**Kick-off: long-range FPV quadcopter, 10-inch class**

Survey crews and university field labs keep asking our web catalogue for a four-rotor aircraft, flown through a nose camera, that lifts a real instrument. They repair in the field and buy their own batteries, radios and spare propellers. We expect to sell 2,000 a year.

**What it must do**
- Lift 4 kg of payload plus a six-cell battery (22.2 V, 25.2 V full, 8.5 Ah, 1.1 kg), both strapped to the aircraft.
- Hover with that load for 6 minutes, with a fifth of the charge left.
- Withstand 40 N of lift at any rotor for 10 s.
- Land fully loaded at 0.5 m/s on firm, flat ground with only its feet touching.
- Let the user set the camera from level to at least 30° up.

**Limits**
- At most 1.25 kg without battery and payload.
- With propellers and antenna fitted, it goes into a case of 650 × 600 × 150 mm inside.
- Dry weather, -10 to 40 °C.
- A broken rotor support is changed in 20 minutes with hand tools and no soldering.
- Parts and labour under €450, without battery.

**What it must fit**
- XT60 battery plug: 60 A continuous, 120 A for 10 s.
- 10-inch propellers with an M5 shaft seat.
- Motor seat: four M3 on a 19 mm circle.
- Control boards on a 30.5 mm square; video transmitters on a 30.5 mm (M3) or 20 mm (M2) square.
- Camera 19 mm wide with M2 side threads.
- Video antenna with an SMA thread, 167 mm long.

Processes and suppliers are open. Please come back with a layout, the load figures behind it, and a plain list of anything that falls short.

# The design

**What 4 kg asks of each rotor**

1. **Loads.** At the mass limit the aircraft weighs 1.25 + 1.1 + 4 = 6.35 kg, or 62 N, so each rotor hovers at 15.6 N. The structure is sized for 40 N at a rotor. Battery and payload press on the body with 5.1 × 9.81 = 50 N.

2. **Direct drive.** I estimate that a three-blade 10 × 5 inch propeller takes 0.69 N m at 40 N and 16,000 rpm. Torque follows thrust, so hover needs 0.69 × 15.6/40 = 0.27 N m. A 31 × 15 mm stator at 900 rpm/V gives 10.6 mN m/A: 0.42 N m at its continuous 40 A, and 0.69 N m at 65 A for 10 s. A gearbox would add mass and wear for torque that hover already has. At 40 N the estimate leaves none spare, so it must be measured before release.

3. **The plug is the real limit.** Hover takes 4 × 0.27 N m × 1,050 rad/s = 1,130 W, or 51 A at 22.2 V before losses, against the plug's 60 A. The four motors could draw far more, so the flight controller measures battery current through a shunt and holds the throttles to 120 A. With some 15% lost in motors and controller, hover takes 51/0.85 = 60 A, and more once the battery is below 22.2 V, so a hold at 60 A could bring a loaded aircraft down. Above 60 A the controller therefore warns the pilot, and after 10 s it eases the throttles back, but never below the setting at which the aircraft holds its height. Before release the plug's heat has to be measured over six minutes of loaded hover.

**Keeping four discs clear of the load**

4. **Motor positions.** The motors stand 277 mm apart fore and aft and 325 mm across. The 254 mm discs then clear each other by 23 mm lengthwise and 71 mm across. A 277 mm square would leave only 23 mm across, so the battery and load, which lie just above the discs, would cover part of them.

5. **Separate arms.** A one-piece frame plate has fewer joints, but one broken arm scraps it, and its cross shape wastes thick sheet. Four arms, 15 × 7 mm, are held between a 3 mm lower plate and a 2.5 mm belly plate by two M3 bolts each. A brace on each side joins the front and rear motors, so that arms, brace and body form a closed frame against fore-and-aft swing.

6. **Frame sheet, settled by cost.** Carbon-fibre laminate is about seven times as stiff, but 7 mm sheet of it costs many times as much. For the cost aim I choose phenolic laminate for every flat frame piece. At the arm's outer bolt hole, 40 N × 158 mm / 96 mm³ = 66 MPa, against roughly 100 MPa, but the hole's notch can about double it. Stiffness is the price: with 150 mm free and 8 GPa, the arm bends about 13 mm at 40 N. The same outlines can be cut from carbon fibre.

**Carrying the load above the electronics**

7. **Body.** Eight aluminium standoffs, 5 mm thick and 35 mm high, carry a 2 mm top plate. If all 50 N sat midway between standoffs 64 mm apart, its two 11 mm rails would see 50 × 64/4 / 14.7 = 54 MPa. A 3.5 mm rubber pad keeps the battery 0.5 mm above the screw heads.

8. **Cooling.** The speed controller is the lower board. A heat sink between the boards would have a gap of 5.7 mm and little air. Instead it sits under eight of the transistors, and six 9 mm fins hang through a window in the lower plate. I estimate 12 W in a loaded hover and 32 K over the air.

9. **Nose and tail.** Two side plates clamp the camera by friction, with an arc slot that stops it at 0 and 35°. At the tail, one printed holder carries the video antenna at 27.5°, the receiver's dipole, and an eye that guides the battery leads out through the top plate's notch.

**Taking lift out of a spinning bell**

10. **Lift path.** The propeller pulls on its locknut, the shaft, the M3 screw and washer at the shaft's foot, a brass cup, and the inner ring of the lower bearing. That bearing pushes up against a step in the motor base. An O-ring preloads the bearings; a shim sets a 0.1 mm gap, which lift closes, so the force passes through metal. A 685 bearing's static rating is near 280 N, of which a quarter, 70 N, may act along the shaft, against 40 N.

11. **Magnetic circuit.** Fourteen magnets run 0.2 mm from the stator. The steel ring behind them has a 1.5 mm wall. The bell cap's spigot ends in a comb that spaces the magnets, so no jig is needed.

**Landing on 15 mm**

12. **Feet.** Solid rubber feet, 30 × 10 × 15 mm, sit under the arms. Screws below the belly plate and braces have button heads, which leaves 9.35 mm under the lowest. On rigid arms 8 mm feet would do, as I estimate that their rubber would give 1.6 mm in a loaded landing. But the arms are softer than the feet: with 95 mm free between belly plate and foot, each has a stiffness of 12 N/mm, so the impact alone bends them by 0.5 m/s × √(6.35 kg / 48,000 N/m) = 5.8 mm. On 8 mm feet the belly bolts would be only 3.85 mm up and would touch the ground; on these they are 10.85 mm up.

**Making**
- Flat frame pieces: routed, with no tooling to pay off at 2,000 a year. Inside corners take the cutter's radius; slots for square tabs get cross cuts.
- Standoffs, motor bases, bell caps, flux rings, shafts and thrust cups: turned. Bases and caps are then milled; shafts are hardened and ground.
- Propellers: injection-moulded in glass-filled nylon, 4,000 of each hand.
- Antenna holder: printed in nylon powder, because its bores point in four directions.
- Heat sink: sawn from an extrusion. Battery pad and gap pad: die-cut. Feet: cut by water jet, as a die would hollow the sides of 15 mm rubber.
- Two circuit boards: made and assembled as panels.
- Bought: wound stators, magnets, bearings, camera, transmitter, receiver, antennas, plug, capacitor and fasteners.

**Cables**
- Three 1.5 mm² leads run along each arm under two tape bands to the speed controller.
- Two 3.3 mm² battery leads are tied to the capacitor and to the holder's saddle, so a pull doesn't reach the solder on the board.
- An eight-way harness joins the boards. The sockets on the flight controller differ in their number of ways.

**Assembly**
1. Press four nuts into the lower plate; fit receiver and transmitter.
2. Add arms, belly plate, bolts and standoffs.
3. Build the motors, balance each bell, and screw motors and braces to the arms.
4. Fit the speed controller with its heat sink; solder the leads and capacitor; tape the leads down.
5. Fit the flight controller, camera, harnesses and antenna holder.
6. Tie the battery leads; fit the antenna, top plate, pad, plug and feet.
7. Fit the propellers last.

**Service.** An arm comes out after its two bolts, the brace's four screws, two more motor screws and two tape bands. The brace has to come off because the foot can't slide out past it. The motor leads stay soldered.

**Check against the brief**
- Mass up to 1.25 kg: met, 1.1 kg.
- Case: met, 579 × 531 × 135 mm in 650 × 600 × 150 mm.
- 4 kg payload: to be tested. Calculated hover is inside the motor and plug limits before losses, and at the plug's limit or just over it with them. Unless losses prove lower, the payload must shrink or the plug grow; the buyer has yet to be asked.
- 6 minutes: to be tested. At the 60 A limit, 6.8 Ah lasts 6.8 minutes.
- 40 N at a rotor: not assured as drawn. With the notch, the arm's stress can pass 100 MPa, so the arm must be widened at the hole or cut from carbon fibre; its clamped root needs a load test.
- Landing at 0.5 m/s: not assured as drawn, and to be tested with the full load. Impact and weight put 12 N/mm × 5.8 mm + 15.6 N = 85 N on each arm and bend it by 7 mm. The rubber, at about 4 MPa, gives 85 × 15 / (300 × 4) = 1 mm more, so the belly bolts, 10.85 mm up, stay nearly 3 mm clear. The arms take the whole blow, or 85 × 103/96 = 91 MPa at the outer bolt hole against roughly 100, before the notch. A stiffer arm makes the blow harder, so the changed arm and the top plate must be worked out for it, and a loaded drop test must come before any loaded flight. The blow also presses battery and payload on the top plate with 5.1/6.35 × 4 × 85 N = 273 N. Spread evenly over the 178 mm pad, that puts 273 × 64/178 = 98 N between the middle standoffs, and 98 × 64/8 / 14.7 = 53 MPa in the rails. All of it midway between them would give 54 × 273/50 = 295 MPa and break the plate, so the load must rest along the whole pad. We still have to ask the buyer if instruments can; if not, the plate must be thicker.
- Camera tilt: met, 0 to 35° against 30°.
- Fits: met as drawn, with an XT60 plug, M5 propeller nuts, motor screws on 19 mm, boards on 30.5 mm, transmitter holes on 30.5 and 20 mm, 19 mm between the camera plates and a 6.5 mm hole for the SMA thread. The taped-down receiver covers one of the 20 mm pattern's holes, so it must be moved for such a transmitter.
- Arm change in 20 minutes: to be timed; no soldering.
- -10 to 40 °C: to be tested, with the boards at full load. Only the bearings have shields, so it is for dry weather.
- €450: not costed; parts and labour must be added up before release.

**Weak spots**
- Arm stiffness is the main one. At 3 N/mm with 0.13 kg at the tip, an arm swings at about 24 Hz, which may upset the flight control. No loaded flight before a tethered test; if it fails, the frame is cut from carbon fibre.
- With all four rotors at the 120 A limit, thrust is only about 2^(2/3) = 1.6 times hover at full load.
- There is no fuse or switch. Disarming stops the motors, and pulling the plug isolates them.
- The low feet suit flat ground only, and no full load may be flown before the loaded drop test.

design.py (build123d, millimetres) builds the pieces and their assembly, and ends with product, the parts list, where each made piece names the folder of its shop programs. Its other words: bodies: what moves as one, the first standing still; joins: how the copies of a body hold; joints: a tree, each at 0 in the pose drawn; holds_by: the pair that keeps a setting, or hand, or load; flexible: thin and springy; stops: copies that meet at the end of a range; cables: drawn only; order: each copy with the way it comes from, and how far; show: about six seconds of the product at work; in_place: wound, tied or threaded where it sits; carries: the load of its use; yearly: how many are made in a year; spec: the ratings, loads, sizes and flows of such a product; drives: what moves each axis; tools: tool points with their payload; balances: it walks, flies, swims or balances; tolerances: datums, sizes and fits that matter, by piece. Part 1 of 2:

FILE: design.py
import functools
import math

from build123d import *


# ---------------------------------------------------------------- frame
MOTOR_X, MOTOR_Y = 138.5, 162.5
PATTERN = 30.5  # standard square of the board stack and the rear bay
POST_Y = PATTERN / 2
MID_POST_X, END_POST_X = 32, 94
POST_D, POST_H, POST_THREAD = 5, 35, 9
FOOT_L, FOOT_W, FOOT_H, FOOT_FROM_MOTOR = 30, 10, 15, 55  # high enough for the arms to bend in a loaded landing
ARM_T, LOWER_T, TOP_T, BRACE_T, CHEEK_T = 7, 3, 2, 4, 2.5
PAD_T = 3.5  # holds the battery off the screw heads
BELLY_T = 2.5
M3_HOLE, M2_HOLE, M2_WASHER_T = 3.2, 2.2, 0.3
PRESS_NUT_HOLE = 4.2  # standard hole for an M3 press nut

ARM_Z = FOOT_H
LOWER_Z = ARM_Z + ARM_T
DECK_Z = LOWER_Z + LOWER_T
TOP_Z = DECK_Z + POST_H
PAD_Z = TOP_Z + TOP_T

ARM_W, ARM_HEAD_W, ARM_TIP, ARM_ROOT = 15, 25, 27, 18.5
ARM_L = math.hypot(MOTOR_X - MID_POST_X, MOTOR_Y - POST_Y)  # inner bolt to motor axis
ARM_ANGLE = math.degrees(math.atan2(MOTOR_Y - POST_Y, MOTOR_X - MID_POST_X))
ARM_BOLT_PITCH = 24
MOTOR_PCD, MOTOR_CLEAR_D = 19, 7.25  # standard motor seat: 4 x M3 on a 19 mm circle
BRACE_W, BRACE_EYE_R = 9, 4.5
TAPE_W, TAPE_T, TAPE_AT = 10, 0.3, (51, 102)

BODY_W, TOP_W, WAIST_W = 39, 42, 44
NOSE_X, EAR_R, TAIL_X, NOTCH_X, NOTCH_W = 89, 4.2, -109, -88, 15
WINDOW_W, WINDOW_R, MID_WINDOW_X, END_WINDOW_X = 20, 3, 26.5, (38.5, 80.5)
CROSS_BAR_X, NOSE_WINDOW_W, CROSS_SLOT_X = (58, 65), 13, (44, 51)
PAD_L, PAD_W, PAD_NOTCH_W = 178, 40, 8
ACCESS_D = 7  # lets a driver reach the stack screws
AIR_WINDOW = (25, 18, 3)  # in the lower and belly plates, round and under the speed controller's fins

CAMERA_W, CAMERA_X, CAMERA_Z, CAMERA_TILT, CAMERA_MAX_TILT = 19, 78, 43, 10, 35  # standard 19 mm micro camera
TILT_PIN_R = 5.5  # second side thread of the camera, which runs in an arc
CHEEK_X = (56, 70, 88)  # heel, back edge and front edge of a camera plate
TAB_L, LOWER_TABS, TOP_TAB_X, TAB_PLAY, RELIEF_D = 7, (63, 79), 79, 0.15, 2.2
CHEEK_NIP = 0.05  # the camera plates stand this much above the standoffs, so that the top plate clamps them

# ---------------------------------------------------------------- motor, heights from its seat on the arm
BASE_D, BASE_T, SHOULDER_D, TUBE_D, BASE_BORE = 25, 5, 15.6, 13.96, 9.6
SCALLOP_R, SCALLOP_AT = 4.5, 13.5  # way out for the leads
STATOR_D, STATOR_H, STATOR_Z, STATOR_BORE, SLOTS = 31, 15, 8, 14, 12  # 3115 stator
STATOR_TOP = STATOR_Z + STATOR_H
TOOTH_W, END_TURN = 2.4, 1.7
BEARING_BORE, BEARING_D, BEARING_W, INNER_RING_D = 5, 11, 5, 6.9  # 685ZZ
BEARING_SEAT_D = BEARING_D - 0.01  # a light press
LOW_BEARING_Z, TOP_BEARING_Z = 3.2, STATOR_TOP - BEARING_W
POLES, AIR_GAP, MAGNET_T, MAGNET_ARC, BOND = 14, 0.2, 1.25, 19, 0.05
BELL_D, BELL_Z, SEAM_Z, RIM_Z, SEAT_Z = 37, 6, 25, 27.5, 29
RING_BORE = STATOR_D + 2 * (AIR_GAP + MAGNET_T + BOND)
COMB_H, COMB_PLAY = 3, 0.05  # the cap's spigot ends in teeth that space the magnets
SPIGOT_D, SPIGOT_Z, CAP_RECESS_D, CAP_UNDER_Z = RING_BORE + 0.08, STATOR_TOP - COMB_H, 32.2, 25.8  # pressed into the flux ring
SPOKES, SPOKE_W, SEAT_D, CONE_D, VENT_R = 12, 1.3, 17, 32.8, (9.4, 16.3)
VENT_Z = CAP_UNDER_Z - 0.2  # the vents run out just under the spokes, above the spigot
CAP_BORE, PRESS_D, COLLAR_D, NOSE_D = 5.5, 5.53, 8, 6.6
SHAFT_D, SHAFT_BORE, SHAFT_TOP, THREAD_Z, SHAFT_HOLE_DEPTH = 5, 2.5, 46.5, 35, 10
JOURNAL_D = BEARING_BORE - 0.01  # slides through the bearings
GRIP_GROOVE_W, GRIP_GROOVE_DEPTH, GRIP_GROOVE_AT = 2, 0.3, (6, 10.5)
CUP_D, CUP_BORE, CUP_NOSE, CUP_FLOOR, CUP_RECESS = 9, 5.05, 0.3, 0.5, (7.7, 0.7)  # thrust cup round a 5 x 1 O-ring
CUP_H = CUP_NOSE + CUP_FLOOR + CUP_RECESS[1]
STOP_GAP, SHIM_T, WASHER_T = 0.1, 0.5, 0.8  # the shim, thickest with bearings of full width, is picked to leave this gap, which lift closes: the washer then bears on the cup's rim
WASHER_TOP = LOW_BEARING_Z - CUP_H - STOP_GAP
SHAFT_Z = WASHER_TOP + SHIM_T

# ---------------------------------------------------------------- propeller, 10 x 5 inch
PROP_D, PROP_PITCH, BLADES, ROOT_ANGLE = 254, 127, 3, 25
HUB_D, HUB_H, HUB_BORE, PROP_NUT_H = 18, 8, 5.1, 7.1  # standard M5 propeller seat and DIN 6926 nut
POCKETS, POCKET_D, POCKET_PCD, POCKET_DEPTH, HUB_DRAFT = 6, 2.8, 11, 6, 1
EDGE_LAND, CAMBER = 0.7, 0.035  # edges as thin as the melt fills
BLADE_ROWS = [  # radius, leading edge, trailing edge, height of the chord's middle, thickness
    (6, 5.2, -5.2, 3.9, 4.4), (17, 7.0, -6.7, 4.8, 3.5), (28, 8.3, -8.7, 5.5, 2.8), (39, 9.0, -9.7, 6.0, 2.4),
    (50, 9.4, -9.3, 6.2, 2.2), (61, 9.5, -8.4, 6.2, 2.0), (72, 9.3, -7.5, 6.1, 1.8), (83, 8.8, -6.7, 6.0, 1.6),
    (94, 7.9, -5.9, 5.8, 1.5), (105, 6.6, -5.1, 5.6, 1.4), (116, 4.9, -4.4, 5.4, 1.2), (127, 2.8, -3.7, 5.2, 1.1)]
TIP_ROUND = (6, 9)
ROTORS = [  # name, side along x, side along y, hand (1: anticlockwise from above), angle of a blade
    ("front right", 1, -1, 1, 59.5), ("front left", 1, 1, -1, 59), ("rear left", -1, 1, 1, 62), ("rear right", -1, -1, -1, 80)]

# ---------------------------------------------------------------- boards and radios
BOARD_T, BOARD_W, BOARD_HOLE = 1.6, 38, 4
GROMMET_D, GROMMET_FOOT, GROMMET_LIP, GROMMET_SQUEEZE = 7.4, 4.5, 1.2, 0.3
GROMMET_H = GROMMET_FOOT + BOARD_T + GROMMET_LIP
ESC_Z = DECK_Z + GROMMET_FOOT
FC_Z = ESC_Z + GROMMET_H
ESC_L, ESC_W, ESC_WING_L, ESC_TAIL_X, ESC_TAIL_W = 41, 47, 28.5, -32, 24
PHASE_PITCH, PHASE_Y, PHASE_HOLE = 4.7, 21.2, 2.15  # holes for 1.5 mm2 leads
PHASE_X = [(k + 0.5) * PHASE_PITCH for k in range(3)]
FET, FET_PITCH, FET_Y = (5, 6, 1), 5.8, 15.2
FET_X = [(k + 0.5) * FET_PITCH for k in range(2)]
SINK_L, SINK_BASE, GAP_PAD_T, FINS, FIN_PITCH, FIN_T = 22.5, 1.2, 0.5, 14, 2.8, 1  # heat sink under the speed controller
SHORT_FIN_H, LONG_FIN_H, LONG_FINS = 1, 9, 6  # the long ones hang through the lower plate into open air
SINK_W, SINK_Z = (FINS - 1) * FIN_PITCH + FIN_T, ESC_Z - FET[2] - GAP_PAD_T
BATTERY_PADS, BATTERY_HOLE = [(-27.5, -8.4), (-27.5, -1.2)], 3.75  # plus and minus, for leads of up to 4 mm2
CAPACITOR_Y, CAPACITOR_PADS_X, CAPACITOR_PITCH, CAPACITOR_WIRE_D, CAPACITOR_HOLE = 4.8, -30.3, 5, 0.6, 0.9
CAPACITOR_D, CAPACITOR_L, CAPACITOR_AT, CAPACITOR_TILT = 10, 25, (-33.5, 45.5), 30
HARNESS_Y, CAMERA_PLUG_Y, VIDEO_PLUG_Y, RADIO_PLUG_Y, SOCKET_H = -3.5, 6.7, -6.5, 7.5, 3  # JST SH sockets, 1 mm pitch
VTX_X, VTX_W, VTX_SPACER_H, VTX_SINK_H, VTX_SMALL_PATTERN = -63, 37, 7, 12, 20
VTX_Z = DECK_Z + VTX_SPACER_H
RECEIVER, RECEIVER_AT = (18, 11, 4), (-79, 6.5)  # its bare end stands out behind the transmitter
BARE_END, UFL_AT, UFL_D, UFL_H = (5, 1.5), (-6.5, 2.5), 2, 1.2  # standard U.FL antenna socket
SLEEVE_D, SLEEVE_H, HOLDER_TAIL_X, HOLDER_TAIL_W, HOLDER_TAIL_H = 9.5, 25, -122, 8, 5
HOLDER_Z, HOLDER_WEB, HOLDER_PLAY = TOP_Z - SLEEVE_H, (3.4, 22), 0.2
HOLDER_GRIP, GRIP_H, SLIT_W = 0.1, 10, 1  # the top of each slit sleeve is reamed this much under its standoff
GUIDE_AT, GUIDE_RISE, GUIDE_L, GUIDE_WALL = (-87, 55.2), 20, 5, 1.8
SADDLE_L, SADDLE_LIP, TIE_W, TIE_T, CAPACITOR_TIE_AT = 3, 1.2, 2.5, 0.8, 10
DIPOLE_D, DIPOLE_L = 1.5, 52
SMA_AT, ANTENNA_RISE, SMA_WALL, SMA_BOSS = (-101, 51.5), 27.5, 3, (14, 11.5)
SMA_D, SMA_PITCH, SMA_HEX, SMA_L, SMA_ENGAGED, SMA_PLAY, SMA_WASHER_T = 6.35, 0.706, 8, 11, 5.2, 0.15, 0.5  # SMA standard: 1/4-36 thread in a 6.5 hole
ANTENNA_L, ANTENNA_CAP_D, ANTENNA_CAP_L, COAX_D = 167, 14, 15, 3.6
PLUG_AT, PLUG_WAY, PLUG_ACROSS = (-110.5, -5.5, 67.5), (-1, -1, 1.3), (0.3, 0.65, 0.7)
PLUG_W, PLUG_T, PLUG_L, COVER_L, PLUG_PIN_PITCH = 16, 8.2, 15, 10, 7.2  # XT60 standard
PLUG_COLLAR, PLUG_STEP, PLUG_TONGUE = 2.5, 0.3, (6, 1.3)
PHASE_LEAD_D, BATTERY_LEAD_D, SIGNAL_LEAD_D = 2.6, 4.2, 0.9  # silicone wire of 1.5, 3.3 and 0.08 mm2

BOTTOM = (Align.CENTER, Align.CENTER, Align.MIN)
TOP = (Align.CENTER, Align.CENTER, Align.MAX)
QUARTERS = [(1, -1), (1, 1), (-1, 1), (-1, -1)]


# ---------------------------------------------------------------- helpers
def polar(radius, angle):
    return radius * math.cos(math.radians(angle)), radius * math.sin(math.radians(angle))


def rounded(corners):
    """A face through corners (x, y) or (x, y, radius)."""
    edges, ends = [], []
    for before, corner, after in zip(corners[-1:] + corners[:-1], corners, corners[1:] + corners[:1]):
        at, radius = Vector(corner[:2]), corner[2] if len(corner) > 2 else 0
        back, on = (Vector(before[:2]) - at).normalized(), (Vector(after[:2]) - at).normalized()
        half = math.radians(back.get_angle(on)) / 2
        ends.append((at + back * (radius / math.tan(half)), at + on * (radius / math.tan(half))))
        if radius:
            edges.append(Edge.make_three_point_arc(ends[-1][0], at + (back + on).normalized() * (radius / math.sin(half) - radius), ends[-1][1]))
    edges += [Edge.make_line(a[1], b[0]) for a, b in zip(ends, ends[1:] + ends[:1]) if (a[1] - b[0]).length > 1e-6]
    face = Face(Wire(edges))
    return face if face.normal_at().Z > 0 else -face


def both_sides(half):
    """The corners of a left half, then those of its mirror image."""
    return half + [(x, -y, *r) for x, y, *r in reversed(half) if y]


def turned(corners):
    """A turned section through corners (radius, height)."""
    return Plane.XZ * rounded(corners)


def square(pitch, x=0):
    return [(x + sx * pitch / 2, sy * pitch / 2) for sx, sy in QUARTERS]


def posts(x):
    return [(sx * x, sy * POST_Y) for sx, sy in QUARTERS]


def on_arm(sx, sy, along=0, z=0):
    """A place on an arm's centre line, measured from its inner bolt; x points outward."""
    return Pos(sx * MID_POST_X, sy * POST_Y, z) * Rot(0, 0, sy * (90 - sx * (90 - ARM_ANGLE))) * Pos(along, 0)


NUT_HOLES = [tuple(on_arm(sx, sy, ARM_BOLT_PITCH).position)[:2] for sx, sy in QUARTERS]
MOTOR_HOLES = [polar(MOTOR_PCD / 2, 45 + 90 * k) for k in range(4)]
BRACE_HOLES = [(MOTOR_X + x, y) for x, y in (polar(MOTOR_PCD / 2, ARM_ANGLE + turn) for turn in (45, 135))]
BRACE_Y = sum(y for _, y in BRACE_HOLES) / 2
CHEEK_Y = (CAMERA_W + CHEEK_T) / 2
LOBE = [(21, WAIST_W / 2, 6), (44.5, 45.5, 3), (58, 35.5, 3)]  # where a plate reaches out over an arm's root
NOSE = [(NOSE_X, POST_Y - EAR_R, 2), (END_POST_X + EAR_R + 0.1, POST_Y - EAR_R, EAR_R), (END_POST_X + EAR_R + 0.1, BODY_W / 2, EAR_R)]


def tail(width):
    return [(-END_POST_X - 1, width / 2, 8), (TAIL_X, 10, 2.5), (TAIL_X + 3, NOTCH_W / 2, 1.5), (NOTCH_X, NOTCH_W / 2, 3)]


def window(x0, x1, width=WINDOW_W):
    return rounded(both_sides([(x1, width / 2, WINDOW_R), (x0, width / 2, WINDOW_R)]))


def tab_slots(places):
    """Slots for the camera plates' tabs, with a cross cut at each end for the tabs' square corners."""
    length, width = TAB_L + TAB_PLAY, CHEEK_T + TAB_PLAY
    with BuildSketch(mode=Mode.PRIVATE) as slots:
        with Locations([(x, side * CHEEK_Y) for x in places for side in (1, -1)]):
            Rectangle(length - RELIEF_D, width)
            with GridLocations(length - RELIEF_D, 0, 2, 1):
                SlotCenterToCenter(width, RELIEF_D, rotation=90)
    return slots.sketch


# ---------------------------------------------------------------- frame
def make_arm():
    mitre = ARM_W / 2 / math.tan(math.radians(ARM_ANGLE))
    with BuildPart() as arm:
        with BuildSketch():
            add(rounded(both_sides([(ARM_L + ARM_TIP, 5, 6), (ARM_L + 7, ARM_HEAD_W / 2, 12), (ARM_L - 11, ARM_HEAD_W / 2, 10),
                                    (ARM_L - 24, ARM_W / 2, 20), (mitre - ARM_ROOT, ARM_W / 2, 2), (-ARM_ROOT, 0, 2)])))  # mitred root
            add(rounded(both_sides([(ARM_L + 23, 2.6, 2.5), (ARM_L + 13, 6.4, 2)])), mode=Mode.SUBTRACT)
        extrude(amount=ARM_T)
        with Locations((0, 0), (ARM_BOLT_PITCH, 0), *[(ARM_L + x, y) for x, y in MOTOR_HOLES]):
            Hole(M3_HOLE / 2)
        with Locations((ARM_L, 0)):
            Hole(MOTOR_CLEAR_D / 2)
    return arm.part


def make_lower_plate():
    front = [*LOBE, (55, BODY_W / 2, 7)]
    with BuildPart() as plate:
        with BuildSketch():
            add(rounded(both_sides(NOSE + front[::-1] + [(-x, y, r) for x, y, r in front] + tail(BODY_W))))
            add([window(*CROSS_SLOT_X), window(CROSS_BAR_X[0], 84, NOSE_WINDOW_W)], mode=Mode.SUBTRACT)
            add(tab_slots(LOWER_TABS), mode=Mode.SUBTRACT)
            RectangleRounded(*AIR_WINDOW, mode=Mode.SUBTRACT)
        extrude(amount=LOWER_T)
        with Locations(posts(MID_POST_X) + posts(END_POST_X) + square(PATTERN) + square(PATTERN, VTX_X)):
            Hole(M3_HOLE / 2)
        with Locations(square(VTX_SMALL_PATTERN, VTX_X)):
            Hole(M2_HOLE / 2)
        with Locations(NUT_HOLES):
            Hole(PRESS_NUT_HOLE / 2)
    return plate.part


def make_belly_plate():
    front = [*LOBE, (38, 11, 6)]  # its ends
    with BuildPart() as plate:
        with BuildSketch():
            add(rounded(both_sides(front[::-1] + [(-x, y, r) for x, y, r in front])))
            RectangleRounded(*AIR_WINDOW, mode=Mode.SUBTRACT)
        extrude(amount=BELLY_T)
        with Locations(posts(MID_POST_X) + NUT_HOLES):
            Hole(M3_HOLE / 2)
        with Locations(square(PATTERN)):
            Hole(ACCESS_D / 2)
    return plate.part


def make_top_plate():
    near, far = END_WINDOW_X
    with BuildPart() as plate:
        with BuildSketch():
            add(rounded(both_sides(NOSE + [(NOSE_X, BODY_W / 2, 6), (NOSE_X - 5, TOP_W / 2, 10)] + tail(TOP_W))))
            add([window(2 - far, -near), window(-MID_WINDOW_X, MID_WINDOW_X), window(near, CROSS_BAR_X[0]),
                 window(CROSS_BAR_X[1], far, NOSE_WINDOW_W)], mode=Mode.SUBTRACT)
            add(tab_slots([TOP_TAB_X]), mode=Mode.SUBTRACT)
        extrude(amount=TOP_T)
        with Locations(posts(MID_POST_X) + posts(END_POST_X)):
            Hole(M3_HOLE / 2)
    return plate.part


def make_brace():
    """Lies along x; y = 0 is the line through the two motors, and +y is outward."""
    (x1, y1), (x2, y2) = BRACE_HOLES
    outer, inner, eye = BRACE_Y + BRACE_W / 2, BRACE_Y - BRACE_W / 2, BRACE_EYE_R
    end = [(x2 - 12, outer, 12), (x1 - 2, y1 + eye + 0.5, eye), (x1 + eye + 3, y1 + 2, eye), (x2 + 2, y2 - eye - 1.5, eye), (x2 - 9, inner, 12)]  # forked end under the motor
    with BuildPart() as brace:
        with BuildSketch():
            add(rounded(end + [(-x, y, r) for x, y, r in reversed(end)]))
        extrude(amount=BRACE_T)
        with Locations([(side * x, y) for x, y in BRACE_HOLES for side in (1, -1)]):
            Hole(M3_HOLE / 2)
        with GridLocations(2 * MOTOR_X, 0, 2, 1):
            Hole(MOTOR_CLEAR_D / 2)  # lets a key reach the shaft screw
    return brace.part


def make_camera_plate():
    """Drawn flat: x as on the aircraft, y up from the lower plate."""
    heel, back, front = CHEEK_X
    high = POST_H + CHEEK_NIP
    tabs = [(x, 0, -LOWER_T) for x in LOWER_TABS] + [(TOP_TAB_X, high, TOP_T - TAB_PLAY)]
    with BuildLine() as swing:
        CenterArc((CAMERA_X, CAMERA_Z - DECK_Z), TILT_PIN_R, 1, CAMERA_MAX_TILT - 2)
    with BuildPart() as plate:
        with BuildSketch():
            add(rounded([(heel, 0), (front, 0), (front, high), (back, high), (back, 15, 5), (heel, 2.5, 1.5)]))
            for x, edge, reach in tabs:
                with Locations((x, edge + reach / 2)):
                    Rectangle(TAB_L, abs(reach))
                with Locations((x, edge)), GridLocations(TAB_L + RELIEF_D, 0, 2, 1):
                    Circle(RELIEF_D / 2, mode=Mode.SUBTRACT)
            add(rounded([(back - 2, 4, 1.2), (front - 3, 4, 1.5), (front - 3, 11, 1.5), (back + 4, 11, 2)]), mode=Mode.SUBTRACT)
            with Locations((TOP_TAB_X, 27.5)):
                SlotOverall(10, 3, mode=Mode.SUBTRACT)
            SlotArc(swing.edge(), M2_HOLE, mode=Mode.SUBTRACT)
        extrude(amount=CHEEK_T)
        with Locations((CAMERA_X, CAMERA_Z - DECK_Z)):
            Hole(M2_HOLE / 2)
    return plate.part


def make_standoff():
    with BuildPart() as post:
        Cylinder(POST_D / 2, POST_H, align=BOTTOM)
        chamfer(post.edges().filter_by(GeomType.CIRCLE), 0.2)
        for end in (Plane.XY.offset(POST_H), -Plane.XY):
            with Locations(end):
                Hole(3 / 2, POST_THREAD)
                Hole(2.5 / 2, POST_THREAD + 2)
    return post.part


def make_battery_pad():
    near, far = END_WINDOW_X
    with BuildPart() as pad:
        with BuildSketch():
            RectangleRounded(PAD_L, PAD_W, 5)
            add([window(-far, -near), window(-MID_WINDOW_X, MID_WINDOW_X), window(near, far)], mode=Mode.SUBTRACT)
            with Locations([(x, y + math.copysign(PAD_NOTCH_W / 2, y)) for x, y in posts(MID_POST_X)]):
                SlotCenterToCenter(PAD_NOTCH_W, PAD_NOTCH_W, rotation=90, mode=Mode.SUBTRACT)
        extrude(amount=PAD_T)
    return pad.part


def make_foot():
    with BuildPart() as foot:
        with BuildSketch():
            RectangleRounded(FOOT_L, FOOT_W, 1)
        extrude(amount=FOOT_H)
    return foot.part


def sma_face(x=0, z=0):
    """The holder's rear face round the SMA jack; its normal runs along the antenna."""
    back, up = polar(1, ANTENNA_RISE)
    return Plane((SMA_AT[0] - x, 0, SMA_AT[1] - z), x_dir=(0, 1, 0), z_dir=(-back, 0, up))


def guide_face(x=0, z=0):
    """The front face of the holder's eye for the battery leads; its normal runs astern along them."""
    back, up = polar(1, GUIDE_RISE)
    return Plane((GUIDE_AT[0] - x, 0, GUIDE_AT[1] - z), x_dir=(0, -1, 0), z_dir=(-back, 0, up))


def make_antenna_holder():
    """Origin between the rear standoffs, at the sleeves' lower end."""
    reach, (web_t, web_h) = HOLDER_TAIL_X + END_POST_X, HOLDER_WEB
    face, guide = sma_face(-END_POST_X, HOLDER_Z), guide_face(-END_POST_X, HOLDER_Z)
    eye_w, eye_h = 2 * BATTERY_LEAD_D + 2 * HOLDER_PLAY, BATTERY_LEAD_D + 2 * HOLDER_PLAY
    with BuildPart() as holder:
        with BuildSketch(), GridLocations(0, 2 * POST_Y, 1, 2):
            Rectangle(-2 * reach, HOLDER_TAIL_W, align=(Align.MAX, Align.CENTER))
        extrude(amount=SLEEVE_H / 2)
        with BuildSketch(Plane.XZ):
            add(rounded([(0, 0), (0, HOLDER_TAIL_H + 3), (reach + 4, HOLDER_TAIL_H + 1, 4), (reach - 2.5, HOLDER_TAIL_H, 2.4), (reach - 2.5, 0, 2.4)]))
        extrude(amount=2 * POST_Y, both=True, mode=Mode.INTERSECT)
        with BuildSketch(face):  # boss for the video antenna, which runs into the web between the sleeves
            RectangleRounded(*SMA_BOSS, 3)
        extrude(amount=-SMA_BOSS[0])
        split(bisect_by=Plane.YZ, keep=Keep.BOTTOM)
        with GridLocations(0, 2 * POST_Y, 1, 2):
            Cylinder(SLEEVE_D / 2, SLEEVE_H, align=BOTTOM)
        Box(web_t, 2 * POST_Y, web_h, align=BOTTOM)
        with BuildSketch(guide):  # the eye, whose roof rises into the top plate's notch and covers its edge
            RectangleRounded(eye_w + 2 * GUIDE_WALL, eye_h + 2 * GUIDE_WALL, 2)
        extrude(amount=GUIDE_L + web_t / 2)
        with BuildSketch(Plane.XZ):
            add(rounded([(NOTCH_X + END_POST_X - 1, SLEEVE_H - 1), (NOTCH_X + END_POST_X - 1, SLEEVE_H + TOP_T), (web_t / 2 + 1, SLEEVE_H + TOP_T, 1), (web_t / 2 + 1, SLEEVE_H - 1)]))
        extrude(amount=eye_w / 2, both=True)
        with Locations((NOTCH_X + END_POST_X - 1, 0, SLEEVE_H - HOLDER_PLAY)):
            Box(GUIDE_L, NOTCH_W, TOP_T, align=(Align.MIN, Align.CENTER, Align.MIN), mode=Mode.SUBTRACT)
        with BuildSketch(guide.offset(-SADDLE_L)), Locations((0, -(eye_h + GUIDE_WALL) / 2)):  # saddle for the cable tie; it runs on into the web
            Rectangle(eye_w, GUIDE_WALL)
        extrude(amount=SADDLE_L + GUIDE_L + web_t / 2)
        with BuildSketch(guide.offset(-SADDLE_L)), Locations((0, -(eye_h + GUIDE_WALL + SADDLE_LIP) / 2)):  # lip that keeps the tie on
            Rectangle(eye_w + 2 * SADDLE_LIP, GUIDE_WALL + SADDLE_LIP)
        extrude(amount=-SADDLE_LIP)
        with BuildSketch(guide):
            RectangleRounded(eye_w, eye_h, BATTERY_LEAD_D / 2)
        extrude(amount=GUIDE_L + 2 * web_t, mode=Mode.SUBTRACT)
        with BuildSketch(face.offset(-SMA_WALL)):  # the jack's flange is keyed in this pocket
            RegularPolygon((SMA_HEX + SMA_PLAY) / 2, 6, major_radius=False)
        extrude(amount=-SMA_L, mode=Mode.SUBTRACT)
        with Locations(face):
            Hole((SMA_D + SMA_PLAY) / 2, SMA_WALL)
        with GridLocations(0, 2 * POST_Y, 1, 2):
            Cylinder((POST_D + HOLDER_PLAY) / 2, SLEEVE_H - GRIP_H, align=BOTTOM, mode=Mode.SUBTRACT)
            Cone(POST_D / 2 + 0.6, POST_D / 2, 0.6, align=BOTTOM, mode=Mode.SUBTRACT)
            Hole((POST_D - HOLDER_GRIP) / 2)
        for side in (1, -1):
            with Locations(Pos(0, side * POST_Y) * Rot(0, 0, -side * 40)):  # slit, facing into the body
                Box(SLEEVE_D / 2 + 1, SLIT_W, SLEEVE_H, align=(Align.MIN, Align.CENTER, Align.MIN), mode=Mode.SUBTRACT)
        with BuildSketch(), Locations((reach + 9, 0)), GridLocations(0, 2 * POST_Y, 1, 2):
            RectangleRounded(6, 2.5, 1)  # slot for a cable tie
        extrude(amount=SLEEVE_H, mode=Mode.SUBTRACT)
        with Locations((reach, 0, HOLDER_TAIL_H / 2)):
            Cylinder((DIPOLE_D + HOLDER_PLAY) / 2, DIPOLE_L, rotation=(90, 0, 0), mode=Mode.SUBTRACT)
    return holder.part


# ---------------------------------------------------------------- motor
def make_motor_base():
    seat, bore, lead = BEARING_SEAT_D / 2, BASE_BORE / 2, 0.3
    step = LOW_BEARING_Z + BEARING_W
    with BuildPart() as base:
        revolve(turned([(seat + lead, 0), (BASE_D / 2 - lead, 0), (BASE_D / 2, lead), (BASE_D / 2, BASE_T - lead), (BASE_D / 2 - lead, BASE_T),
                        (SHOULDER_D / 2, BASE_T), (SHOULDER_D / 2, STATOR_Z), (TUBE_D / 2, STATOR_Z), (TUBE_D / 2, STATOR_TOP - lead),
                        (TUBE_D / 2 - lead, STATOR_TOP), (seat + lead, STATOR_TOP), (seat, STATOR_TOP - lead), (seat, TOP_BEARING_Z),
                        (bore, TOP_BEARING_Z), (bore, step), (seat, step), (seat, lead)]), Axis.Z)
        with PolarLocations(SCALLOP_AT, 4):
            Hole(SCALLOP_R)
        with Locations(MOTOR_HOLES):
            Hole(3 / 2)
    return base.part


def make_stator_core():
    with BuildPart() as core:
        with BuildSketch(Plane.XY.offset(STATOR_Z)):
            Circle(STATOR_D / 2)
            Circle(STATOR_D / 2 - 1.1, mode=Mode.SUBTRACT)
            with PolarLocations(STATOR_D / 2, SLOTS, 180 / SLOTS):
                Rectangle(4, 1.6, mode=Mode.SUBTRACT)
            with PolarLocations(11.5, SLOTS):
                Rectangle(7, TOOTH_W)
            Circle(8.8)
            Circle(STATOR_BORE / 2, mode=Mode.SUBTRACT)
        extrude(amount=STATOR_H)
    return core.part


def make_winding():
    middle = STATOR_Z + STATOR_H / 2
    with BuildPart() as coil:
        for radius, width in ((9.2, 4.5), (13.8, 6.8)):
            with BuildSketch(Plane.YZ.offset(radius)), Locations((0, middle)):
                RectangleRounded(width, STATOR_H + 2 * END_TURN, 2)
        loft()
        with Locations((11.5, 0, middle)):
            Box(7, TOOTH_W, STATOR_H, mode=Mode.SUBTRACT)
    with BuildPart() as winding:
        revolve(turned([(8.6, STATOR_Z - 1.2), (9.6, STATOR_Z - 1.2), (9.6, STATOR_Z - 0.4), (8.6, STATOR_Z - 0.4)]), Axis.Z)  # crossover wires
        with PolarLocations(0, SLOTS):
            add(coil.part)
    return winding.part


def make_magnet():
    inner = STATOR_D / 2 + AIR_GAP
    with BuildPart() as magnet:
        revolve(turned([(inner, STATOR_Z), (inner + MAGNET_T, STATOR_Z), (inner + MAGNET_T, STATOR_TOP), (inner, STATOR_TOP)]), Axis.Z, MAGNET_ARC)
    return magnet.part


def make_flux_ring():
    inner, outer, edge = RING_BORE / 2, BELL_D / 2, 0.3
    with BuildPart() as ring:
        revolve(turned([(inner, BELL_Z), (outer, BELL_Z), (outer, SEAM_Z - edge), (outer - edge, SEAM_Z), (inner + edge, SEAM_Z), (inner, SEAM_Z - edge)]), Axis.Z)
    return ring.part


def bell_vent():
    """One opening between two spokes, lying about +x."""
    half = 180 / SPOKES
    side = [(x, x * math.tan(math.radians(half)) - SPOKE_W / 2 / math.cos(math.radians(half)), 1.1) for x in (VENT_R[1] * math.cos(math.radians(half - 5)), VENT_R[0])]
    return rounded(both_sides([(VENT_R[1], 0, 10), *side]))


def magnet_pocket():
    """The room between two teeth of the cap's comb, lying about +x."""
    flank = [Vector(polar(radius, MAGNET_ARC / 2)) + Vector(polar(COMB_PLAY, 90 + MAGNET_ARC / 2)) for radius in (BELL_D / 2 + 2, STATOR_D / 2 - 2)]
    return rounded(both_sides([(corner.X, corner.Y) for corner in flank]))


def make_bell_cap():
    bore, edge = CAP_BORE / 2, 0.4
    with BuildPart() as cap:
        revolve(turned([(bore, CAP_UNDER_Z), (CAP_RECESS_D / 2, CAP_UNDER_Z), (CAP_RECESS_D / 2, SPIGOT_Z), (SPIGOT_D / 2 - 0.3, SPIGOT_Z),
                        (SPIGOT_D / 2, SPIGOT_Z + 0.3), (SPIGOT_D / 2, SEAM_Z), (BELL_D / 2, SEAM_Z), (BELL_D / 2, RIM_Z - edge),
                        (BELL_D / 2 - edge, RIM_Z), (CONE_D / 2, RIM_Z), (SEAT_D / 2, SEAT_Z), (bore, SEAT_Z)]), Axis.Z)
        with BuildSketch(Plane.XY.offset(VENT_Z)), PolarLocations(0, SPOKES):
            add(bell_vent())
        extrude(amount=SEAT_Z - VENT_Z, mode=Mode.SUBTRACT)
        with BuildSketch(Plane.XY.offset(SEAT_Z)), PolarLocations(sum(GRIP_GROOVE_AT) / 2, SPOKES):  # serrations that grip the propeller's hub
            SlotCenterToCenter(GRIP_GROOVE_AT[1] - GRIP_GROOVE_AT[0], GRIP_GROOVE_W)
        extrude(amount=-GRIP_GROOVE_DEPTH, mode=Mode.SUBTRACT)
        with BuildSketch(Plane.XY.offset(SPIGOT_Z)), PolarLocations(0, POLES):  # each magnet slides in between two teeth and seats on the floor
            add(magnet_pocket())
        extrude(amount=COMB_H, mode=Mode.SUBTRACT)
    return cap.part


def make_balancing_putty():
    """Laid in the ring's lower lip; its place and amount are found for each bell on the balancing machine."""
    wall = RING_BORE / 2
    with BuildPart() as putty:
        revolve(turned([(wall - 1, BELL_Z + 0.2, 0.5), (wall, BELL_Z + 0.2), (wall, STATOR_Z - 0.2), (wall - 1, STATOR_Z - 0.2, 0.5)]), Axis.Z, 30)
    return putty.part


def make_thrust_cup():
    """Stands on its rim; its nose bears on the lower bearing's inner ring alone."""
    bore, recess, nose = CUP_BORE / 2, CUP_RECESS[0] / 2, NOSE_D / 2
    with BuildPart() as cup:
        revolve(turned([(recess, 0), (CUP_D / 2, 0), (CUP_D / 2, CUP_H - CUP_NOSE), (nose, CUP_H - CUP_NOSE), (nose, CUP_H), (bore, CUP_H),
                        (bore, CUP_RECESS[1]), (recess, CUP_RECESS[1])]), Axis.Z)
    return cup.part


def make_motor_shaft():
    r, journal, lead, seat_top = SHAFT_D / 2, JOURNAL_D / 2, 0.3, SEAT_Z - 0.2
    with BuildPart() as shaft:
        revolve(turned([(0, SHAFT_Z), (journal - lead, SHAFT_Z), (journal, SHAFT_Z + lead), (journal, STATOR_TOP), (NOSE_D / 2, STATOR_TOP),
                        (NOSE_D / 2, STATOR_TOP + 0.3), (COLLAR_D / 2, STATOR_TOP + 1), (COLLAR_D / 2, CAP_UNDER_Z), (PRESS_D / 2, CAP_UNDER_Z),
                        (PRESS_D / 2, seat_top - lead), (r, seat_top), (r, SHAFT_TOP - 0.6), (r - 0.6, SHAFT_TOP), (0, SHAFT_TOP)]), Axis.Z)
        with Locations(Plane.XY.offset(SHAFT_TOP), -Plane.XY.offset(SHAFT_Z)):
            Hole(SHAFT_BORE / 2, SHAFT_HOLE_DEPTH)
        with Locations(-Plane.XY.offset(SHAFT_Z)):
            Hole(3 / 2, SHAFT_HOLE_DEPTH - 2.5)
    return shaft.part


# ---------------------------------------------------------------- propeller
def camber_line(row):
    """From the leading to the trailing edge: points of the mean line, each with half the thickness there."""
    radius, lead, trail, height, thick = row
    slope = min(PROP_PITCH / (2 * math.pi * radius), math.tan(math.radians(ROOT_ANGLE)))
    width = lead - trail
    return [(Vector(radius, lead - f * width, height + (0.5 - f) * width * slope + 4 * CAMBER * width * f * (1 - f)), (EDGE_LAND + (thick - EDGE_LAND) * full) / 2)
            for f, full in ((0, 0), (0.1, 0.62), (0.25, 0.97), (0.45, 0.96), (0.7, 0.62), (1, 0))]


def blade_section(row):
    back, face = ([point + Vector(0, 0, side * half) for point, half in camber_line(row)] for side in (1, -1))
    return Wire([Edge.make_spline(back), Edge.make_line(back[-1], face[-1]), Edge.make_spline(face[::-1]), Edge.make_line(face[0], back[0])])


@functools.cache
def blade():
    length, width = TIP_ROUND
    with BuildPart() as blade:
        add(Solid.make_loft([blade_section(row) for row in BLADE_ROWS]))
        with BuildSketch(), Locations((PROP_D / 2 - length - 0.1, BLADE_ROWS[-1][2])):
            Rectangle(2 * length, 2 * width, align=(Align.MIN, Align.CENTER))
            Ellipse(length, width, mode=Mode.SUBTRACT)
        extrude(amount=2 * HUB_H, mode=Mode.SUBTRACT)
    return blade.part


def make_propeller_ccw():
    with BuildPart() as prop:
        Cone(HUB_D / 2, HUB_D / 2 - HUB_H * math.tan(math.radians(HUB_DRAFT)), HUB_H, align=BOTTOM, rotation=(0, 0, 180))
        with PolarLocations(0, BLADES):
            add(blade())
        with BuildSketch(Plane.XY.offset(HUB_H)), PolarLocations(POCKET_PCD / 2, POCKETS, 180 / POCKETS):
            Circle(POCKET_D / 2)
        extrude(amount=-POCKET_DEPTH, taper=HUB_DRAFT, mode=Mode.SUBTRACT)
        Hole(HUB_BORE / 2)  # reamed, which takes out the central gate
    return prop.part


def make_propeller_cw():
    with BuildPart() as prop:
        add(make_propeller_ccw())
        mirror(about=Plane.XZ, mode=Mode.REPLACE)
    return prop.part


# ---------------------------------------------------------------- boards
def esc_outline():
    end, side, wing = ESC_L / 2, BOARD_W / 2, ESC_WING_L / 2
    return rounded(both_sides([(end, side, side - POST_Y), (wing + 0.5, side, 1), (wing, ESC_W / 2, 1), (-wing, ESC_W / 2, 1), (-wing - 0.5, side, 1),
                               (-end, side, side - POST_Y), (-end, ESC_TAIL_W / 2, 1), (ESC_TAIL_X, ESC_TAIL_W / 2, 2)]))


def fc_outline():
    edge = BOARD_W / 2
    return rounded(both_sides([(edge, edge, edge - POST_Y), (-edge, edge, edge - POST_Y)]))


def make_speed_controller():
    with BuildPart() as board:
        extrude(esc_outline(), BOARD_T)
        for places, d in ((square(PATTERN), BOARD_HOLE), ([(sx * x, sy * PHASE_Y) for x in PHASE_X for sx, sy in QUARTERS], PHASE_HOLE),
                          (BATTERY_PADS, BATTERY_HOLE), ([(CAPACITOR_PADS_X, CAPACITOR_Y + side * CAPACITOR_PITCH / 2) for side in (1, -1)], CAPACITOR_HOLE)):
            with Locations(places):
                Hole(d / 2)
    return board.part


def sink_section():
    """Corners (y, z, radius) of the extrusion; z = 0 is the face that takes the gap pad."""
    corners = [(SINK_W / 2, 0), (-SINK_W / 2, 0)]
    for k in range(FINS):
        y, tip = k * FIN_PITCH - SINK_W / 2, SINK_BASE + (LONG_FIN_H if abs(2 * k + 1 - FINS) < LONG_FINS else SHORT_FIN_H)
        corners += [(y, -SINK_BASE)] * (k > 0) + [(y, -tip), (y + FIN_T, -tip)] + [(y + FIN_T, -SINK_BASE)] * (k < FINS - 1)
    return [(y, z, 0.4) for y, z in corners]


def make_heat_sink():
    with BuildPart() as sink:
        with BuildSketch(Plane.YZ):
            add(rounded(sink_section()))
        extrude(amount=SINK_L / 2, both=True)
    return sink.part


def make_gap_pad():
    with BuildPart() as pad:
        with BuildSketch():
            RectangleRounded(SINK_L, SINK_W, 1)
        extrude(amount=GAP_PAD_T)
    return pad.part


def make_flight_controller():
    with BuildPart() as board:
        extrude(fc_outline(), BOARD_T)
        with Locations(square(PATTERN)):
            Hole(BOARD_HOLE / 2)
    return board.part


# ---------------------------------------------------------------- bought units
def make_grommet():
    outer, neck, lip = GROMMET_D / 2, BOARD_HOLE / 2, GROMMET_FOOT + BOARD_T
    with BuildPart() as grommet:
        revolve(turned([(1.5, 0), (outer, 0, 0.5), (outer, GROMMET_FOOT), (neck, GROMMET_FOOT), (neck, lip), (outer, lip), (outer, GROMMET_H, 0.5), (1.5, GROMMET_H)]), Axis.Z)
    return grommet.part


def make_transistor():
    """One of those that carry the heat sink; it hangs from z = 0."""
    with BuildPart() as transistor:
        Box(*FET, align=TOP)
    return transistor.part


def make_capacitor():
    """Origin at the stack's centre along x and midway between its pads' holes along y, on the speed controller's underside."""
    back, up = polar(1, CAPACITOR_TILT)
    foot = Plane((CAPACITOR_AT[0], 0, CAPACITOR_AT[1] - ESC_Z), x_dir=(0, 1, 0), z_dir=(-back, 0, up))
    with BuildPart() as capacitor:
        r = CAPACITOR_D / 2
        revolve(foot * turned([(0, 0), (r, 0, 0.6), (r, 2), (r - 0.5, 2.8), (r, 3.6), (r, CAPACITOR_L, 0.8), (r - 1.2, CAPACITOR_L),
                               (r - 1.2, CAPACITOR_L - 0.2), (0, CAPACITOR_L - 0.2)]), Axis(foot.origin, foot.z_dir))
        for y in (CAPACITOR_PITCH / 2, -CAPACITOR_PITCH / 2):  # its own leads, 18 long, bent once
            start, bend = (foot.from_local_coords((y, 0, along)) for along in (1, (CAPACITOR_AT[0] - CAPACITOR_PADS_X) / back))
            with BuildLine() as lead:
                FilletPolyline(start, bend, (CAPACITOR_PADS_X, y, -0.5), radius=3)
            with BuildSketch(Plane(start, z_dir=foot.z_dir)):
                Circle(CAPACITOR_WIRE_D / 2)
            sweep(path=lead.wire())
    return capacitor.part


def make_camera():
    """Origin on the tilt axis; it looks along +x."""
    with BuildPart() as camera:
        with BuildSketch(Plane.YZ.offset(-8)):
            RectangleRounded(CAMERA_W, CAMERA_W, 2.5)
        extrude(amount=16)
        chamfer(camera.faces().sort_by(Axis.X)[-1].edges(), 1)
        revolve(rounded([(8, 0), (8, 7.5), (10, 7.5), (10, 6), (12, 6), (12, 7.2), (17, 7.2, 0.6), (17, 5.6), (16.4, 5.2), (16.4, 3.4), (16, 3), (16, 0)]), Axis.X)
        with Locations((-8, 0, 5)):
            Box(3, 6, 3)  # socket
        with Locations(Plane.XZ.offset(CAMERA_W / 2), -Plane.XZ.offset(-CAMERA_W / 2)), Locations((0, 0), (TILT_PIN_R, 0)):
            Hole(1, 4.5)
    return camera.part


def make_camera_lens():
    with BuildPart() as lens:
        revolve(rounded([(16, 0), (16, 2.9), (16.3, 2.9), (16.9, 1, 4), (16.9, 0)]), Axis.X)
    return lens.part


def make_transmitter_board():
    with BuildPart() as board:
        with BuildSketch():
            RectangleRounded(VTX_W, VTX_W, 3)
        extrude(amount=BOARD_T)
        with Locations((VTX_W / 2 - 3, VIDEO_PLUG_Y)):
            Box(5, 8, SOCKET_H, align=TOP)  # socket
        with Locations((-VTX_W / 2 - 2, 0, BOARD_T / 2)):
            Box(6, 4, BOARD_T)  # MMCX antenna socket
        with Locations((-VTX_W / 2 - 3, 0, BOARD_T)):
            Cylinder(1.8, 3, align=BOTTOM)
        with Locations(square(PATTERN)):
            Hole(M3_HOLE / 2)
    return board.part


def make_transmitter_sink():
    with BuildPart() as sink:
        with BuildSketch():
            RectangleRounded(VTX_W, VTX_W - 1, 2)
        extrude(amount=VTX_SINK_H)
        with Locations((0, 0, 2.5)), GridLocations(3.4, 0, 8, 1):
            Box(1.9, VTX_W, VTX_SINK_H - 4, align=BOTTOM, mode=Mode.SUBTRACT)
        with BuildSketch(Plane.XY.offset(VTX_SINK_H)):  # fan well and its wheel
            Circle(12)
            Circle(5, mode=Mode.SUBTRACT)
            with PolarLocations(8, 7):
                Rectangle(7, 0.8, rotation=25, mode=Mode.SUBTRACT)
        extrude(amount=2.5 - VTX_SINK_H, mode=Mode.SUBTRACT)
        with Locations(-Plane.XY), Locations(square(PATTERN)):
            Hole(3 / 2, 6)
    return sink.part


def make_receiver():
    with BuildPart() as receiver:
        Box(*RECEIVER, align=BOTTOM)
        fillet(receiver.edges().filter_by(Axis.X), 1)
        with Locations((-RECEIVER[0] / 2, 0, BARE_END[1])):
            Box(2 * BARE_END[0], RECEIVER[1], RECEIVER[2], align=BOTTOM, mode=Mode.SUBTRACT)
        with Locations((*UFL_AT, BARE_END[1])):
            Cylinder(UFL_D / 2, UFL_H, align=BOTTOM)
    return receiver.part


def make_antenna_plug():
    """U.FL plug; its lead leaves along -x."""
    with BuildPart() as plug:
        Cylinder(UFL_D / 2 + 0.4, UFL_H + 1, align=BOTTOM)
        with Locations((0, 0, UFL_H + 0.2)):
            Box(4, 1.6, 1.4, align=(Align.MAX, Align.CENTER, Align.CENTER))
        Cylinder(UFL_D / 2, UFL_H, align=BOTTOM, mode=Mode.SUBTRACT)
    return plug.part


def make_dipole():
    with BuildPart() as dipole:
        Cylinder(DIPOLE_D / 2, DIPOLE_L, rotation=(90, 0, 0))
        Cylinder(1, 8, rotation=(90, 0, 0))  # feed point
        Cylinder(0.8, 5, rotation=(0, 90, 0), align=BOTTOM)
    return dipole.part


def make_sma_jack():
    """Its flange bears on z = 0, and its thread points along +z."""
    with BuildPart() as jack:
        with BuildSketch():
            RegularPolygon(SMA_HEX / 2, 6, major_radius=False)
        extrude(amount=-2)
        Cylinder(SMA_D / 2, SMA_L, align=BOTTOM)
        Cylinder(1.8, 6, align=TOP)
    return jack.part

def make_antenna():
    foot = ANTENNA_L - ANTENNA_CAP_L
    with BuildPart() as antenna:
        with BuildSketch():
            RegularPolygon(SMA_HEX / 2, 6, major_radius=False)
        extrude(amount=8)
        revolve(turned([(0, 8), (2.6, 8), (2.6, 16), (COAX_D / 2, 18), (COAX_D / 2, foot - 5), (3.4, foot - 5, 0.8), (3.4, foot),
                        (ANTENNA_CAP_D / 2, foot, 2), (ANTENNA_CAP_D / 2, ANTENNA_L, 2.5), (0, ANTENNA_L)]), Axis.Z)
        Cylinder(SMA_D / 2, SMA_ENGAGED, align=BOTTOM, mode=Mode.SUBTRACT)
    return antenna.part


def plug_section(inset=0):
    """The XT60's keyed outline: two corners are cut off on the minus side."""
    x, y = PLUG_W / 2 - inset, PLUG_T / 2 - inset
    return rounded(both_sides([(x, y - 2.5), (x - 2.5, y), (-x, y, 0.5)]))


def plug_tongues():
    """Where the plug's two broad faces reach into its cover."""
    width, reach = PLUG_TONGUE
    tongue = Plane.XZ * rounded([(width / 2, 0), (-width / 2, 0), (reach - width / 2, -reach, 1), (width / 2 - reach, -reach, 1)])
    return [Pos(0, side * (PLUG_T - 1) / 2) * extrude(tongue, 0.5, both=True, mode=Mode.PRIVATE) for side in (1, -1)]


def make_battery_plug():
    with BuildPart() as plug:
        extrude(plug_section(), PLUG_COLLAR)
        extrude(plug_section(PLUG_STEP), PLUG_L)
        extrude(Pos(0, 0, PLUG_L) * plug_section(PLUG_STEP + 0.7), -8, mode=Mode.SUBTRACT)
        add(plug_tongues())
        with GridLocations(PLUG_PIN_PITCH, 0, 2, 1):
            Cylinder(3.5 / 2, PLUG_L - 1, align=BOTTOM)
            Cylinder(PLUG_T / 4, 4, align=TOP)  # solder cups
    return plug.part


def make_plug_cover():
    with BuildPart() as cover:
        with BuildSketch():
            RectangleRounded(PLUG_W - 2 * PLUG_STEP, PLUG_T, 1.5)
        with BuildSketch(Plane.XY.offset(-COVER_L)):
            RectangleRounded(PLUG_W - 2.5, PLUG_T - 1.2, 1.5)
        loft()
        add(plug_tongues(), mode=Mode.SUBTRACT)
        with GridLocations(PLUG_PIN_PITCH, 0, 2, 1):
            Hole(BATTERY_LEAD_D / 2 + 0.1)
    return cover.part


def make_tape():
    """Wound round an arm and its three leads; z = 0 is the arm's underside."""
    def round_arm(more):
        w, top, crown = ARM_W / 2 + more, ARM_T + PHASE_LEAD_D + 0.1 + more, 1.4 * PHASE_LEAD_D + more / 3
        return Plane.YZ * rounded([(-w, -more, more), (w, -more, more), (w, ARM_T + more / 2, more), (crown, top, 1 + more), (-crown, top, 1 + more), (-w, ARM_T + more / 2, more)])
    with BuildPart() as tape:
        extrude(round_arm(TAPE_T), TAPE_W / 2, both=True)
        extrude(round_arm(0), TAPE_W / 2, both=True, mode=Mode.SUBTRACT)
    return tape.part


def make_lead_sleeve():
    with BuildPart() as sleeve:
        with BuildSketch(Plane.YZ), Locations((0, PHASE_LEAD_D / 2 + 0.5)):
            SlotOverall(3 * PHASE_LEAD_D + 1.1, PHASE_LEAD_D + 1)
            SlotOverall(3 * PHASE_LEAD_D + 0.2, PHASE_LEAD_D + 0.1, mode=Mode.SUBTRACT)
        extrude(amount=6, both=True)
    return sleeve.part


def tie(corners, head_at):
    """A cable tie drawn tight round corners (y, z, radius)."""
    with BuildPart() as strap:
        with BuildSketch(Plane.YZ):
            offset(rounded(corners), TIE_T)
            add(rounded(corners), mode=Mode.SUBTRACT)
        extrude(amount=TIE_W / 2, both=True)
        with Locations((0, head_at[0] + TIE_T / 2, head_at[1])):
            Box(TIE_W + 0.5, 3, 4, align=(Align.CENTER, Align.MIN, Align.CENTER))
    return strap.part


def make_lead_tie():
    """Round the holder's saddle and the two battery leads, whose axes lie at z = 0."""
    half, top = BATTERY_LEAD_D + HOLDER_PLAY, BATTERY_LEAD_D / 2
    under = -top - HOLDER_PLAY - GUIDE_WALL
    return tie([(half, under, 0.1), (half, top, 2), (-half, top, 2), (-half, under, 0.1)], (half, -top))


def make_capacitor_tie():
    """Round the capacitor, whose axis is x, and the two battery leads, which lie in a row along -y."""
    big, small = CAPACITOR_D / 2, BATTERY_LEAD_D / 2
    far = big + 3 * small
    slant = math.tan(math.pi / 4 + math.asin((big - small) / far) / 2)
    return tie(both_sides([(big, big * slant, big), (-far - small, small / slant, small)]), (big, 0))


def make_signal_plug(ways):
    """The grip of a JST SH plug, from its socket's mouth outward along x; the nose in the socket is left out."""
    with BuildPart() as plug:
        with BuildSketch(Plane.YZ):
            RectangleRounded(ways + 2, SOCKET_H, 0.3)
            SlotCenterToCenter(ways - 1, SIGNAL_LEAD_D, mode=Mode.SUBTRACT)
        extrude(amount=2)
    return plug.part


# ---------------------------------------------------------------- standard parts
def make_screw(d, length, button=False):
    """ISO 4762 cap screw, or ISO 7380 button head."""
    head, high, key = (5.7, 1.65, 2) if button else {2: (3.8, 2, 1.5), 3: (5.5, 3, 2.5)}[d]
    crown = [(head / 2, 0.25), (head / 2 - 0.7, high - 0.4, 2), (1.3, high)] if button else [(head / 2, high - d / 10), (head / 2 - d / 10, high)]
    with BuildPart() as screw:
        revolve(turned([(0, -length), (0.38 * d, -length), (d / 2, 0.12 * d - length), (d / 2, 0), (head / 2, 0), *crown, (0, high)]), Axis.Z)
        with BuildSketch(Plane.XY.offset(high)):
            RegularPolygon(key / 2, 6, major_radius=False)
        extrude(amount=-0.55 * high, mode=Mode.SUBTRACT)
    return screw.part


def make_nut(d, flats, high):
    with BuildPart() as nut:
        with BuildSketch():
            RegularPolygon(flats / 2, 6, major_radius=False)
            Circle(d / 2, mode=Mode.SUBTRACT)
        extrude(amount=high)
    return nut.part


def make_propeller_nut():
    with BuildPart() as nut:
        add(make_nut(SHAFT_D, 8, 4.6))
        revolve(turned([(2.5, 0), (5.9, 0), (5.9, 0.9), (3.9, 1.7), (3.9, PROP_NUT_H, 1), (2.5, PROP_NUT_H)]), Axis.Z)
    return nut.part


def make_lock_nut():
    """ISO 10511 M3."""
    with BuildPart() as nut:
        add(make_nut(3, 5.5, 2.4))
        revolve(turned([(1.5, 0), (2.6, 0), (2.6, 4, 0.6), (1.5, 4)]), Axis.Z)
    return nut.part


def make_press_nut():
    with BuildPart() as nut:
        revolve(turned([(1.5, -0.9), (PRESS_NUT_HOLE / 2, -0.9), (PRESS_NUT_HOLE / 2, 0), (3.15, 0), (3.15, 1.5), (1.5, 1.5)]), Axis.Z)
    return nut.part


def make_ring(bore, outside, high):
    with BuildPart() as ring:
        Cylinder(outside / 2, high, align=BOTTOM)
        Hole(bore / 2)
    return ring.part


def make_o_ring():
    with BuildPart() as ring:
        Torus(SHAFT_D / 2 + 0.5, 0.5)
    return ring.part


# ---------------------------------------------------------------- places
FLIP = Rot(180, 0, 0)
SEATS = [on_arm(sx, sy, ARM_L, LOWER_Z) for sx, sy in QUARTERS]
BELLS = [Pos(sx * MOTOR_X, sy * MOTOR_Y, LOWER_Z) * Rot(0, 0, angle) for _, sx, sy, _, angle in ROTORS]
MOTOR_BOLTS = [(seat * Pos(x, y)).position for seat in SEATS for x, y in MOTOR_HOLES]
BRACE_BOLTS = [p for p in MOTOR_BOLTS if any(math.dist((abs(p.X), abs(p.Y) - MOTOR_Y), hole) < 0.1 for hole in BRACE_HOLES)]
CAMERA = Pos(CAMERA_X, 0, CAMERA_Z) * Rot(0, -CAMERA_TILT, 0)
CAMERA_BOLTS = [CAMERA * Rot(90 * side, 0, 0) * Pos(x, 0, CAMERA_W / 2 + CHEEK_T) for side in (1, -1) for x in (0, TILT_PIN_R)]
SMA = sma_face().location
PLUG_AXIS = Vector(PLUG_WAY).normalized()
PLUG = Plane(PLUG_AT, x_dir=Vector(PLUG_ACROSS) - PLUG_AXIS * PLUG_AXIS.dot(Vector(PLUG_ACROSS)), z_dir=PLUG_AXIS).offset(COVER_L).location
DIPOLE_Z = HOLDER_Z + HOLDER_TAIL_H / 2
GUIDE = Pos(GUIDE_AT[0], 0, GUIDE_AT[1]) * Rot(0, GUIDE_RISE, 0)
CAPACITOR_TIE = Pos(CAPACITOR_AT[0], CAPACITOR_Y, CAPACITOR_AT[1]) * Rot(0, CAPACITOR_TILT, 0) * Pos(-CAPACITOR_TIE_AT, 0)
COOLED = [(sx * x, sy * FET_Y) for sx, sy in QUARTERS for x in FET_X]
ESC_MOUTH, MOUTH, OVER_ESC, OVER_FC = ESC_L / 2 - 0.6, BOARD_W / 2 - 0.6, ESC_Z + BOARD_T + SOCKET_H / 2, FC_Z + BOARD_T + SOCKET_H / 2
CAMERA_SOCKET, VTX_SOCKET = CAMERA * Pos(-9.5, 0, 5), Pos(VTX_X + VTX_W / 2 - 0.5, VIDEO_PLUG_Y, VTX_Z - SOCKET_H / 2)
UFL = Pos(*RECEIVER_AT, DECK_Z) * Pos(*UFL_AT, BARE_END[1])
ABOUT = Rot(0, 0, 180)

if __name__ == "__main__":
    arm, brace, cheek, standoff, foot = make_arm(), make_brace(), make_camera_plate(), make_standoff(), make_foot()
    base, core, winding, magnet = make_motor_base(), make_stator_core(), make_winding(), make_magnet()
    flux_ring, cap, shaft, ccw, cw = make_flux_ring(), make_bell_cap(), make_motor_shaft(), make_propeller_ccw(), make_propeller_cw()
    outer_ring, inner_ring = make_ring(INNER_RING_D + 0.1, BEARING_D, BEARING_W), make_ring(BEARING_BORE, INNER_RING_D, BEARING_W)
    o_ring, washer, shaft_screw, prop_nut = make_o_ring(), make_ring(3.2, CUP_D, WASHER_T), make_screw(3, 6, button=True), make_propeller_nut()
    cup, shim, putty, transistor = make_thrust_cup(), make_ring(3, SHAFT_D, SHIM_T), make_balancing_putty(), make_transistor()
    m3 = {length: make_screw(3, length) for length in (8, 10, 12, 16, 30)}
    low_m3 = {length: make_screw(3, length, button=True) for length in (14, 16, 20)}  # low heads leave the feet room to give
    m2, press_nut, stack_nut, spacer = make_screw(2, 6), make_press_nut(), make_lock_nut(), make_ring(3.2, 6, VTX_SPACER_H)
    grommet, tape, sleeve, m2_washer = make_grommet(), make_tape(), make_lead_sleeve(), make_ring(M2_HOLE, 5, M2_WASHER_T)
    plugs = {ways: make_signal_plug(ways) for ways in (3, 4, 6, 8)}
    assembly = Compound(children=[
        Pos(0, 0, LOWER_Z) * make_lower_plate(),  # Lower plate-1
        Pos(0, 0, ARM_Z - BELLY_T) * make_belly_plate(),  # Belly plate-1
        Pos(0, 0, TOP_Z) * make_top_plate(),  # Top plate-1
        Pos(0, 0, PAD_Z) * make_battery_pad(),  # Battery pad-1
        *[on_arm(sx, sy, 0, ARM_Z) * arm for sx, sy in QUARTERS],  # Arm
        *[Rot(0, 0, turn) * Pos(0, MOTOR_Y, ARM_Z - BRACE_T) * brace for turn in (180, 0)],  # Brace
        *[on_arm(sx, sy, ARM_L - FOOT_FROM_MOTOR) * foot for sx, sy in QUARTERS],  # Foot
        *[Pos(0, side * CHEEK_Y + CHEEK_T / 2, DECK_Z) * Rot(90, 0, 0) * cheek for side in (-1, 1)],  # Camera plate
        *[Pos(x, y, DECK_Z) * standoff for x, y in posts(MID_POST_X) + posts(END_POST_X)],  # Standoff
        *[Pos(x, y, DECK_Z) * press_nut for x, y in NUT_HOLES],  # Press nut
        *[Pos(x, y, ARM_Z - BELLY_T) * FLIP * low_m3[14] for x, y in NUT_HOLES],  # Outer arm bolt
        *[Pos(x, y, ARM_Z - BELLY_T) * FLIP * low_m3[20] for x, y in posts(MID_POST_X)],  # Inner arm bolt
        *[Pos(x, y, LOWER_Z) * FLIP * m3[10] for x, y in posts(END_POST_X)],  # End screw
        *[Pos(x, y, PAD_Z) * m3[8] for x, y in posts(MID_POST_X) + posts(END_POST_X)],  # Top screw
        *[Pos(p.X, p.Y, ARM_Z) * FLIP * m3[12] for p in MOTOR_BOLTS if p not in BRACE_BOLTS],  # Motor screw
        *[Pos(p.X, p.Y, ARM_Z - BRACE_T) * FLIP * low_m3[16] for p in BRACE_BOLTS],  # Brace screw
        *[seat * base for seat in SEATS],  # Motor base
        *[seat * core for seat in SEATS],  # Stator core
        *[seat * winding for seat in SEATS],  # Stator winding
